**Hand-over after the customer visit: microneedle tattoo patch**

The customer makes small moulded disposables for skin care. It wants a single-use patch that leaves a permanent black smiling face, for people who want a small tattoo without a machine session. Trained operators apply it. Plan for 10,000 a year.

**Result.** The face has a round outline, two eyes and a mouth, and is 5 to 7 mm across. Its lines should look closed from 0.6 m. Colour must lie at least 0.4 mm deep, and nothing may enter deeper than 1.5 mm. The patch comes off after about 15 minutes, with nothing sharp left to throw away. Later images will reach 20 mm across on the same patch.

**Applicator (exists, can't change).** A spring plunger strikes the patch's back with its flat face. That face has two round sockets, 3.2 mm across, and two round-ended slots, 3.2 x 6.2 mm, lying radially. They form a cross on a 15.5 mm circle. All are 2.5 mm deep, with 0.4 mm chamfers. Two opposed sprung pads, one in each round socket, press with 0.5 N each, 0.6 to 1.2 mm below the face. The patch must hang face down without falling, yet let go below 0.5 N. The face must land within 0.5 mm of the plunger's axis and within 2 degrees of upright.

**Loads.** Entry takes about 10 N. The needles must also bear a brief 55 N against a hard flat, even with the patch standing only on what plugs into the plunger. Proof-tested patches are scrapped.

**Limits.** 30 mm across, 2 g, and 6 mm overall to fit the storage case. Stored dry in a sealed pouch, used indoors on clean skin. Skin contact to ISO 10993.

**Money and shop.** Aim for €3 a patch and €20,000 of tooling. The customer can't make sheet thinner than 0.6 mm, and has nobody to place tiny pieces one at a time.

# The design

## What the skin and the plunger ask for

The patch is passive: no joint, motor or cable. It has three jobs: put black pigment under the skin in a readable pattern, carry the plunger's blow to the needle tips, and hang in the applicator without clinging to it.

The load cases are 10 N at entry and 55 N at proof. The second sizes the needles, and also the disc, because the patch may then stand on its coupling alone.

## Needles that leave nothing sharp

| Option | Outcome |
|---|---|
| Steel needles coated with ink | Strong, but still sharp after use. Rejected. |
| Solid needles of ink in a soluble polymer | They dissolve and leave their carbon behind. Chosen. |

The needles are one part carbon black in two parts polyacrylic acid. They must stay dry until use, which the pouch provides.

## Drawing a face with dots

A 5.52 mm ring of 36 needles makes the outline. Each eye is a triangle of three, and the mouth an arc of eight: 50 in all. Neighbours stand 0.48 mm apart, and with 0.47 mm feet the face measures 5.99 mm.

At 0.6 mm depth a needle is 0.32 mm thick where it crosses the skin's surface, so gaps of 0.16 mm remain. The eye resolves about 0.17 mm at 0.6 m. With 24 needles in the ring, the gaps would be 0.40 mm and would show. Deeper down the points narrow: 0.4 mm below the surface a needle is only 0.19 mm thick, and the gaps are 0.29 mm.

## A short point on a stout shank

Each needle is 1.1 mm high. The carrier's rim stands 0.2 mm above the needles' feet, which leaves 0.9 mm to press into the skin. Skin gives way before it is pierced, so I expect 0.5 to 0.7 mm of entry.

At proof each needle carries 55 / 50 = 1.1 N. Two shapes compete, both assumed to crush at 100 MPa, so that the tip flattens until it is 0.12 mm across:

- A plain cone on the same foot loses about 0.28 mm of its height.
- A 45 degree point on a separate shank loses 0.11 mm.

I take the second. Its shank is 0.28 mm thick at the shoulder, or 0.272 mm after rounding, and carries 1.1 / (π × 0.136²) = 19 MPa there. A column 0.28 mm thick and 1.1 mm high, fixed at its foot, buckles at π²EI / 4L² = 1.8 N with an assumed modulus of 3 GPa. The thinner point lowers that and the thicker root raises it, so it needs a test.

## Keeping wet chemistry out of the coupling

I could cast the whole patch from soluble stock. But the coupling would then have to keep its size while it dries, and would soften in damp air. I split the patch instead: needles on a soluble film, and the film on a rigid disc.

The film is equal parts of polyvinyl alcohol and sucrose. It is 0.6 mm thick, the least the customer can make. Water-based glue would attack it, so a dry double-sided tape, 0.1 mm thick, holds it down.

## Why the disc is 26.5 mm across

A later 20 mm image needs tape behind all of it, even with the tape laid 0.5 mm off centre. The 23 mm tape then still reaches 11.0 mm from the centre. A 24 mm disc with the same margins would take a 20.5 mm tape, which reaches only 9.75 mm and leaves the image's edge unbacked.

The mass limit rules out steel of 0.5 mm or more: a plain disc of this diameter, 0.5 mm thick, weighs 2.2 g. ABS allows a 1.2 mm floor. A floor of 2.4 mm would be stiffer, but would bring the tips to the full 6 mm of the case.

The seat is 25.5 mm across, plus or minus 0.08 mm, and the film 25.2 mm. That leaves 0.11 to 0.19 mm a side. The rim's crown is rounded because it may touch skin. Standing 0.2 mm above the film, it keeps the seat straight up to the film's top.

## A grip that lets go

Two 3 mm studs and two 3 x 6 mm lugs, 1.8 mm high, enter the sockets. The slots keep the face upright. The pads act on the studs: at a friction of 0.15 to 0.4, two pads of 0.5 N hold 0.15 to 0.4 N. The patch weighs about 0.013 N.

- **Press fit:** it would make the release force depend on moulding tolerances, so I leave 0.1 mm a side on the studs.
- **Draft on the studs:** 1.5 degrees would turn about 0.026 N of the pads' force into push-out, a sixth of the weakest grip. The studs stay straight; the lugs are drafted.

Stud and floor together would be 3 mm thick and could sink. Studs and lugs are therefore cored from the floor side, which leaves 1.2 mm at their tips. The sockets are 0.7 mm deeper than the studs and lugs are high, so a gate scar on a lug's tip can't hold the back off the plunger.

## Making 500,000 needles without touching one

| Piece | Count | Material | Process | What it asks of the shape |
|---|---|---|---|---|
| Carrier disc | 1 | ABS | injection moulding | draft on rim, tab and lugs, coring, parting line kept off the skin side |
| Bond tape | 1 | double-sided medical tape on PET | die cutting | a plain round |
| Base film | 1 | polyvinyl alcohol and sucrose | cast from water over the needles | flat, with one bevel |
| Needle | 50 | carbon black in polyacrylic acid | cast from water in a silicone mould | taper toward the tip, no undercut |

The cost aim decides the needle tooling. A steel micro-mould would need fifty fine pockets cut into it, and heat would threaten the soluble stock. Silicone moulds are copied from one printed master and work cold. Ten thousand a year is about 45 patches a working day. Drying takes hours, so the moulds run in trays. The tape is bought on the roll.

## Assembly with the tips covered

1. Mould the disc and trim its gate.
2. Dose ink into the fifty pockets in passes, drying each.
3. Pour the film over the needles' feet. Its water softens them, and all dries into one piece.
4. Lay the tape on the disc's floor.
5. Set the disc in a nest with the applicator's socket pattern and a recess for the disc's tab, so that it goes in only one way round. Press the film onto the tape while it is still in its mould, which is keyed to the nest with the face's top at the tab.
6. Lift the mould off along the needles, inspect all fifty, check that the face's top lies at the tab, and seal the patch with a desiccant.

The mould stays on because the last 0.1 mm of a point may break at under 0.1 N sideways, by estimate. There is no service: the patch is used once.

## Check against the brief

| Target | Verdict |
|---|---|
| Face 5 to 7 mm | Met: 5.99 mm |
| Lines closed from 0.6 m | To be tested; the gaps are at the eye's limit at the surface, but wide enough to see at 0.4 mm depth. Unless the carbon spreads enough to close them, the needles must enter deeper or be thicker near the tip |
| Colour at least 0.4 mm deep | To be tested; 0.5 to 0.7 mm expected |
| Nothing deeper than 1.5 mm | Met: needles are 1.1 mm high |
| Off after about 15 minutes, nothing sharp | To be tested on the final recipes |
| Images to 20 mm | Room met: with the film 0.19 mm off as well, the tape backs 21.6 mm. Outer needles over the coring openings are to be tested |
| Hangs, releases below 0.5 N | To be tested: 0.15 to 0.4 N for an assumed friction of 0.15 to 0.4. At 0.5 the grip would reach the limit, so the friction of ABS on the applicator's pads must be measured |
| Within 0.5 mm of the axis | To be tested: 0.19 in the seat + 0.10 in the sockets = 0.29 mm, leaving 0.21 for the face's place on the film |
| Within 2 degrees of upright | Missed if the patch is loaded half a turn round. Loaded the right way, to be tested: 0.4 in the nest + 0.4 in the plunger = 0.8 degrees, leaving 1.2 for keying the mould |
| 10 N entry, 55 N proof | To be tested; about 29 MPa estimated in the disc at proof |
| 30 mm, 6 mm, 2 g | Met: 28 mm over the tab, 4.8 mm, an estimated 1.1 to 1.3 g |
| Dry storage, ISO 10993 | To be tested |
| €3 and €20,000 | Not shown. Copied silicone moulds, one small mould for the disc and a simple cutting die help, but the number of moulds for 45 patches a day, the labour and the tooling must still be worked out and priced |

One weak spot I can't accept. The cross also fits half a turn round, so the operator must watch which way up the face is, and one slip leaves a permanent face upside down. The plunger's sockets are the same after half a turn, so no key on the disc can prevent this. A plain round edge would show nothing of the slip once the face hangs downward, so a round tab marks the face's top. It stands 1.5 mm out from the disc, 14.75 mm from the centre and so within the 30 mm limit, and lies 1.1 mm behind the rim's crown. Before the patch is released for use on people, a check of the tab against the person's upright, after loading and before every strike, must be tried with operators and the applicator. Even then a slip stays possible, so this point is open until the customer has said whether such a check is enough.

Weak spots that I accept:
- The needles' feet are only 0.01 mm apart. The silicone between the pockets is thin there, and overfilled ink can bridge it.
- Straight studs release less easily from their mould.
- The 0.6 mm film is set by the shop; a thinner one would dry faster.

design.py (build123d, millimetres) builds the pieces and their assembly, and ends with product, the parts list, where each made piece names the folder of its shop programs. Its other words: bodies: what moves as one, the first standing still; joins: how the copies of a body hold; joints: a tree, each at 0 in the pose drawn; order: each copy with the way it comes from, and how far; carries: the load of its use; yearly: how many are made in a year; spec: the ratings, loads, sizes and flows of such a product; tolerances: datums, sizes and fits that matter, by piece.

FILE: design.py
"""Smilie microneedle tattoo patch: fifty soluble ink needles fused to a soluble film, taped into a carrier disc.

The patch is passive and has no joint. A separate spring applicator holds it by its studs and strikes its back;
the force runs through disc, tape and film into the needles. These dissolve in the skin in about 15 minutes
and leave their carbon behind, one dot each.
"""
from math import cos, radians, sin, tan

from build123d import *


NEEDLE_STOCK = "1 part carbon black in 2 parts polyacrylic acid, cast from water"
FILM_STOCK = "equal parts of polyvinyl alcohol and sucrose, cast from water"

# Carrier disc: its back lies at z = 0 and its skin side faces +z
DISC_D = 26.5
WALL = 1.2  # with the film it bears a brief 55 N on the needles, standing on studs and lugs alone
RIM_W = 0.5
RIM_H = 0.2  # above the film
RIM_R = 0.2  # the rim may touch the skin, so its crown is round
BACK_EDGE_R = 0.3
FLOOR_R = 0.25
SEAT_CHAMFER = 0.4  # the rim thickens toward the floor, so that it fills
DRAFT = 1.5
SEAT_D = DISC_D - 2 * RIM_W

# Tab on the disc's edge: it marks the face's top, since the applicator also takes the patch half a turn round
TAB_R = 2  # centred on the seat's edge, so that it stands 1.5 out from the disc
TAB_Z = 0.2  # starts within the rounded back edge, which leaves no undercut beneath it
TAB_T = 0.8
TAB_EDGE_R = 0.2

# Applicator face, the maker's own: two studs and two lugs in a cross, sizes at their tips
DOCK_CIRCLE_D = 15.5
DOCK_H = 1.8
DOCK_W = 3
LUG_L = 6
DOCK_TIP_R = 0.5  # lead-in to the applicator's sockets and pads
DOCK_ROOT_R = 0.25
CORING_W = 1.2  # studs and lugs are cored from under the tape, so that the floor doesn't sink
CORING_R = 0.3
CORING_MOUTH_R = 0.3

# The applicator's sockets must grip: two opposed sprung pads press on the studs with 0.5 N each, 0.6 to 1.2 from the back.
# The studs have no draft, so at a friction of 0.15 to 0.4 the pads hold 0.15 to 0.4 N: over ten times the patch's weight,
# yet little enough for the patch to stay in the skin when the tool is lifted
SOCKET_PLAY = 0.1  # a side
SOCKET_H = 2.5  # deeper than studs, lugs and gate scar, so that the plunger bears on the flat back
SOCKET_CHAMFER = 0.4  # the sockets' mouths clear the root fillets of studs and lugs

# Bond tape
TAPE_D = 23  # stays on the flat floor when it is laid 0.5 off centre
TAPE_T = 0.1

# Base film: cast flat over the needles' feet; where the skin wets it, it lets go of them
FILM_PLAY = 0.15  # a side
FIT_BAND = 0.08  # plus or minus, on the seat's diameter
FILM_D = SEAT_D - 2 * FILM_PLAY
FILM_T = 0.6  # a cast film may be thinner, but this is the least wall that the shop moulds
FILM_CHAMFER = SEAT_CHAMFER  # leads in, and stays clear of the seat so that the film lands on the tape

# Needle: its tip stands 0.9 above the rim, and is meant to enter the skin by 0.5 to 0.7.
# A short point on a stout shank: under the proof load only the top tenth flattens, and the shank doesn't buckle
NEEDLE_H = 1.1
NEEDLE_BASE_D = 0.4
SHOULDER_D = 0.28
SHOULDER_R = 0.3
POINT_ANGLE = 45  # included
TIP_R = 0.02
FOOT_D = 0.47
FOOT_H = 0.06

# The face: one needle a dot, 0.48 from its neighbours
RING_D = 5.52
RING_COUNT = 36
EYE_SPACING = 1.78
EYE_Y = 0.63
EYE_R = 0.28
EYE_COUNT = 3
MOUTH_R = 1.67
MOUTH_Y = 0.12
MOUTH_STEP = 16.5
MOUTH_COUNT = 8

# Heights above the floor, with the patch lying on its studs and lugs
BACK_Z = DOCK_H
TAPE_Z = BACK_Z + WALL
FILM_Z = TAPE_Z + TAPE_T
NEEDLE_Z = FILM_Z + FILM_T


def lean(height, angle):
    """How far a drafted face moves sideways over that height."""
    return height * tan(radians(angle))


def stud_places():
    return GridLocations(0, DOCK_CIRCLE_D, 1, 2)


def lug_places():
    return GridLocations(DOCK_CIRCLE_D, 0, 2, 1)


def dock_cross(width):
    """Two studs and two lugs of that width, on the centres of the applicator face."""
    with BuildSketch(mode=Mode.PRIVATE) as cross:
        with stud_places():
            Circle(width / 2)
        with lug_places():
            SlotCenterToCenter(LUG_L - DOCK_W, width)
    return cross.sketch


def top_tab():
    """A round tab for the disc's edge, at the top of the face."""
    with BuildPart(mode=Mode.PRIVATE) as tab:
        with BuildSketch(Plane.XY.offset(TAB_Z)):
            with Locations((0, SEAT_D / 2)):
                Circle(TAB_R)
        extrude(amount=TAB_T, taper=DRAFT)
        fillet(tab.edges().group_by(Axis.Z)[-1], TAB_EDGE_R)
    return tab.part


def make_carrier_disc():
    height = WALL + TAPE_T + FILM_T + RIM_H
    with BuildPart() as disc:
        # Floor and rim
        with BuildSketch(Plane.XZ) as section:
            Polygon(
                (0, 0),
                (DISC_D / 2, 0),
                (DISC_D / 2 - lean(height, DRAFT), height),
                (SEAT_D / 2 + lean(height - WALL - SEAT_CHAMFER, DRAFT), height),
                (SEAT_D / 2, WALL + SEAT_CHAMFER),
                (SEAT_D / 2 - SEAT_CHAMFER, WALL),
                (0, WALL),
                align=None,
            )
            fillet(section.vertices().group_by(Axis.Y)[-1], RIM_R)
            fillet(section.vertices().group_by(Axis.Y)[1].sort_by(Axis.X)[-1], FLOOR_R)
            fillet(section.vertices().group_by(Axis.Y)[0].sort_by(Axis.X)[-1], BACK_EDGE_R)
        revolve(axis=Axis.Z)

        # Straight studs, which are gripped
        with BuildSketch():
            with stud_places():
                Circle(DOCK_W / 2)
        extrude(amount=-DOCK_H)

        # Drafted lugs, which keep the face upright
        with BuildSketch():
            with lug_places():
                SlotCenterToCenter(LUG_L - DOCK_W, DOCK_W + 2 * lean(DOCK_H, DRAFT))
        extrude(amount=-DOCK_H, taper=DRAFT)
        fillet(disc.edges().group_by(Axis.Z)[0], DOCK_TIP_R)
        back_face = disc.faces().filter_by(Plane.XY).group_by(Axis.Z)[1][0]
        fillet(back_face.inner_wires().edges(), DOCK_ROOT_R)

        # Coring
        with BuildSketch(Plane.XY.offset(WALL)):
            add(dock_cross(CORING_W))
        extrude(amount=-DOCK_H, taper=DRAFT, mode=Mode.SUBTRACT)
        fillet(disc.edges(Select.LAST).group_by(Axis.Z)[0], CORING_R)
        floor = disc.faces().filter_by(Plane.XY).filter_by_position(Axis.Z, WALL / 2, WALL + TAPE_T)[0]
        fillet(floor.inner_wires().edges(), CORING_MOUTH_R)

        # Tab at the face's top
        add(top_tab())
    return disc.part


def make_bond_tape():
    with BuildPart() as tape:
        with BuildSketch():
            Circle(TAPE_D / 2)
        extrude(amount=TAPE_T)
    return tape.part


def make_base_film():
    with BuildPart() as film:
        with BuildSketch():
            Circle(FILM_D / 2)
        extrude(amount=FILM_T)
        chamfer(film.edges().group_by(Axis.Z)[0], FILM_CHAMFER)
    return film.part


def make_needle():
    """A pencil point with a round tip, on a tapered shank whose foot flares to the size of the dot."""
    half = radians(POINT_ANGLE / 2)
    tip_r, tip_z = TIP_R * cos(half), NEEDLE_H - TIP_R * (1 - sin(half))
    shoulder_z = tip_z - (SHOULDER_D / 2 - tip_r) / tan(half)
    neck_r = NEEDLE_BASE_D / 2 - (NEEDLE_BASE_D - SHOULDER_D) / 2 * FOOT_H / shoulder_z
    with BuildPart() as needle:
        with BuildSketch(Plane.XZ) as section:
            with BuildLine():
                RadiusArc((0, NEEDLE_H), (tip_r, tip_z), TIP_R)
                point = Line((tip_r, tip_z), (SHOULDER_D / 2, shoulder_z))
                shank = Line(point @ 1, (neck_r, FOOT_H))
                TangentArc(shank @ 1, (FOOT_D / 2, 0), tangent=shank % 1)
                Polyline((FOOT_D / 2, 0), (0, 0), (0, NEEDLE_H))
            make_face()
            fillet(section.vertices().sort_by_distance(point @ 1)[0], SHOULDER_R)
        revolve(axis=Axis.Z)
    return needle.part


ring = PolarLocations(RING_D / 2, RING_COUNT, start_angle=90, rotate=False).locations
eye = PolarLocations(EYE_R, EYE_COUNT, start_angle=90, rotate=False).locations
smile = PolarLocations(MOUTH_R, MOUTH_COUNT, start_angle=270 - MOUTH_STEP * (MOUTH_COUNT - 1) / 2, angular_range=MOUTH_STEP * MOUTH_COUNT, rotate=False).locations
dots = [
    *ring,
    *[Pos(side * EYE_SPACING / 2, EYE_Y) * dot for side in (-1, 1) for dot in eye],
    *[Pos(0, MOUTH_Y) * dot for dot in smile],
]
needles = [f"Needle-{k + 1}" for k in range(len(dots))]

if __name__ == "__main__":
    carrier_disc = make_carrier_disc()
    bond_tape = make_bond_tape()
    base_film = make_base_film()
    needle = make_needle()
    assembly = Compound(children=[
        Location((0, 0, BACK_Z)) * carrier_disc,  # Carrier disc-1
        Location((0, 0, TAPE_Z)) * bond_tape,  # Bond tape-1
        Location((0, 0, FILM_Z)) * base_film,  # Base film-1
        *[Location((0, 0, NEEDLE_Z)) * dot * needle for dot in dots],  # Needle
    ])

product = {
    "name": "Smilie microneedle tattoo patch",
    "yearly": 10000,
    "pieces": {
        "Carrier disc": {"folder": "carrier_disc", "material": "ABS", "finish": "#e9e7e3 plastic"},
        # Double-sided medical tape: a white PET carrier with adhesive on both faces, drawn as one layer
        "Bond tape": {"folder": "bond_tape", "material": "PET", "finish": "white plastic"},
        "Base film": {"folder": "base_film", "stock": FILM_STOCK, "material": "PA6", "finish": "#eeefef plastic"},
        "Needle": {"folder": "needle", "stock": NEEDLE_STOCK, "material": "acrylic", "finish": "#2a2b2b plastic"},
    },
    "bodies": {"patch": ["Carrier disc-1", "Bond tape-1", "Base film-1", *needles]},
    "joins": [
        # The glue is the tape's own pressure-sensitive adhesive
        ["Bond tape-1", "Carrier disc-1", "glue"],
        ["Base film-1", "Bond tape-1", "glue"],
        # The film is poured over the needles in their mould; its water softens their feet, and they dry into one piece
        *[["Base film-1", name, "overmould"] for name in needles],
    ],
    "joints": [],
    "order": [
        {"put": ["Carrier disc-1"]},
        {"put": ["Bond tape-1"], "from": [0, 0, 1], "travel": 5},
        # No needle is handled singly: all fifty are cast in their pockets, and the film over them
        {"group": "needle array", "steps": [
            *[{"put": [name], "from": [0, 0, -1], "travel": 3} for name in needles],
            {"put": ["Base film-1"], "from": [0, 0, -1], "travel": 3},
        ]},
        # The array is pressed on while still in its mould, which guards the tips; a nest turns the face to the lugs, and its top to the tab
        {"put": ["@needle array"], "from": [0, 0, 1], "travel": 5},
    ],
    # The seat centres the mould, and so the face, within 0.2
    "tolerances": {
        "Carrier disc": {"features": [{"at": [0, SEAT_D / 2, WALL + FILM_T], "size": [-FIT_BAND, FIT_BAND]}]},
    },
    "carries": [{"on": needles, "newtons": 55}],
    "spec": {"size": [DISC_D, (DISC_D + SEAT_D) / 2 + TAB_R, NEEDLE_Z + NEEDLE_H], "grams": 1.1},
}
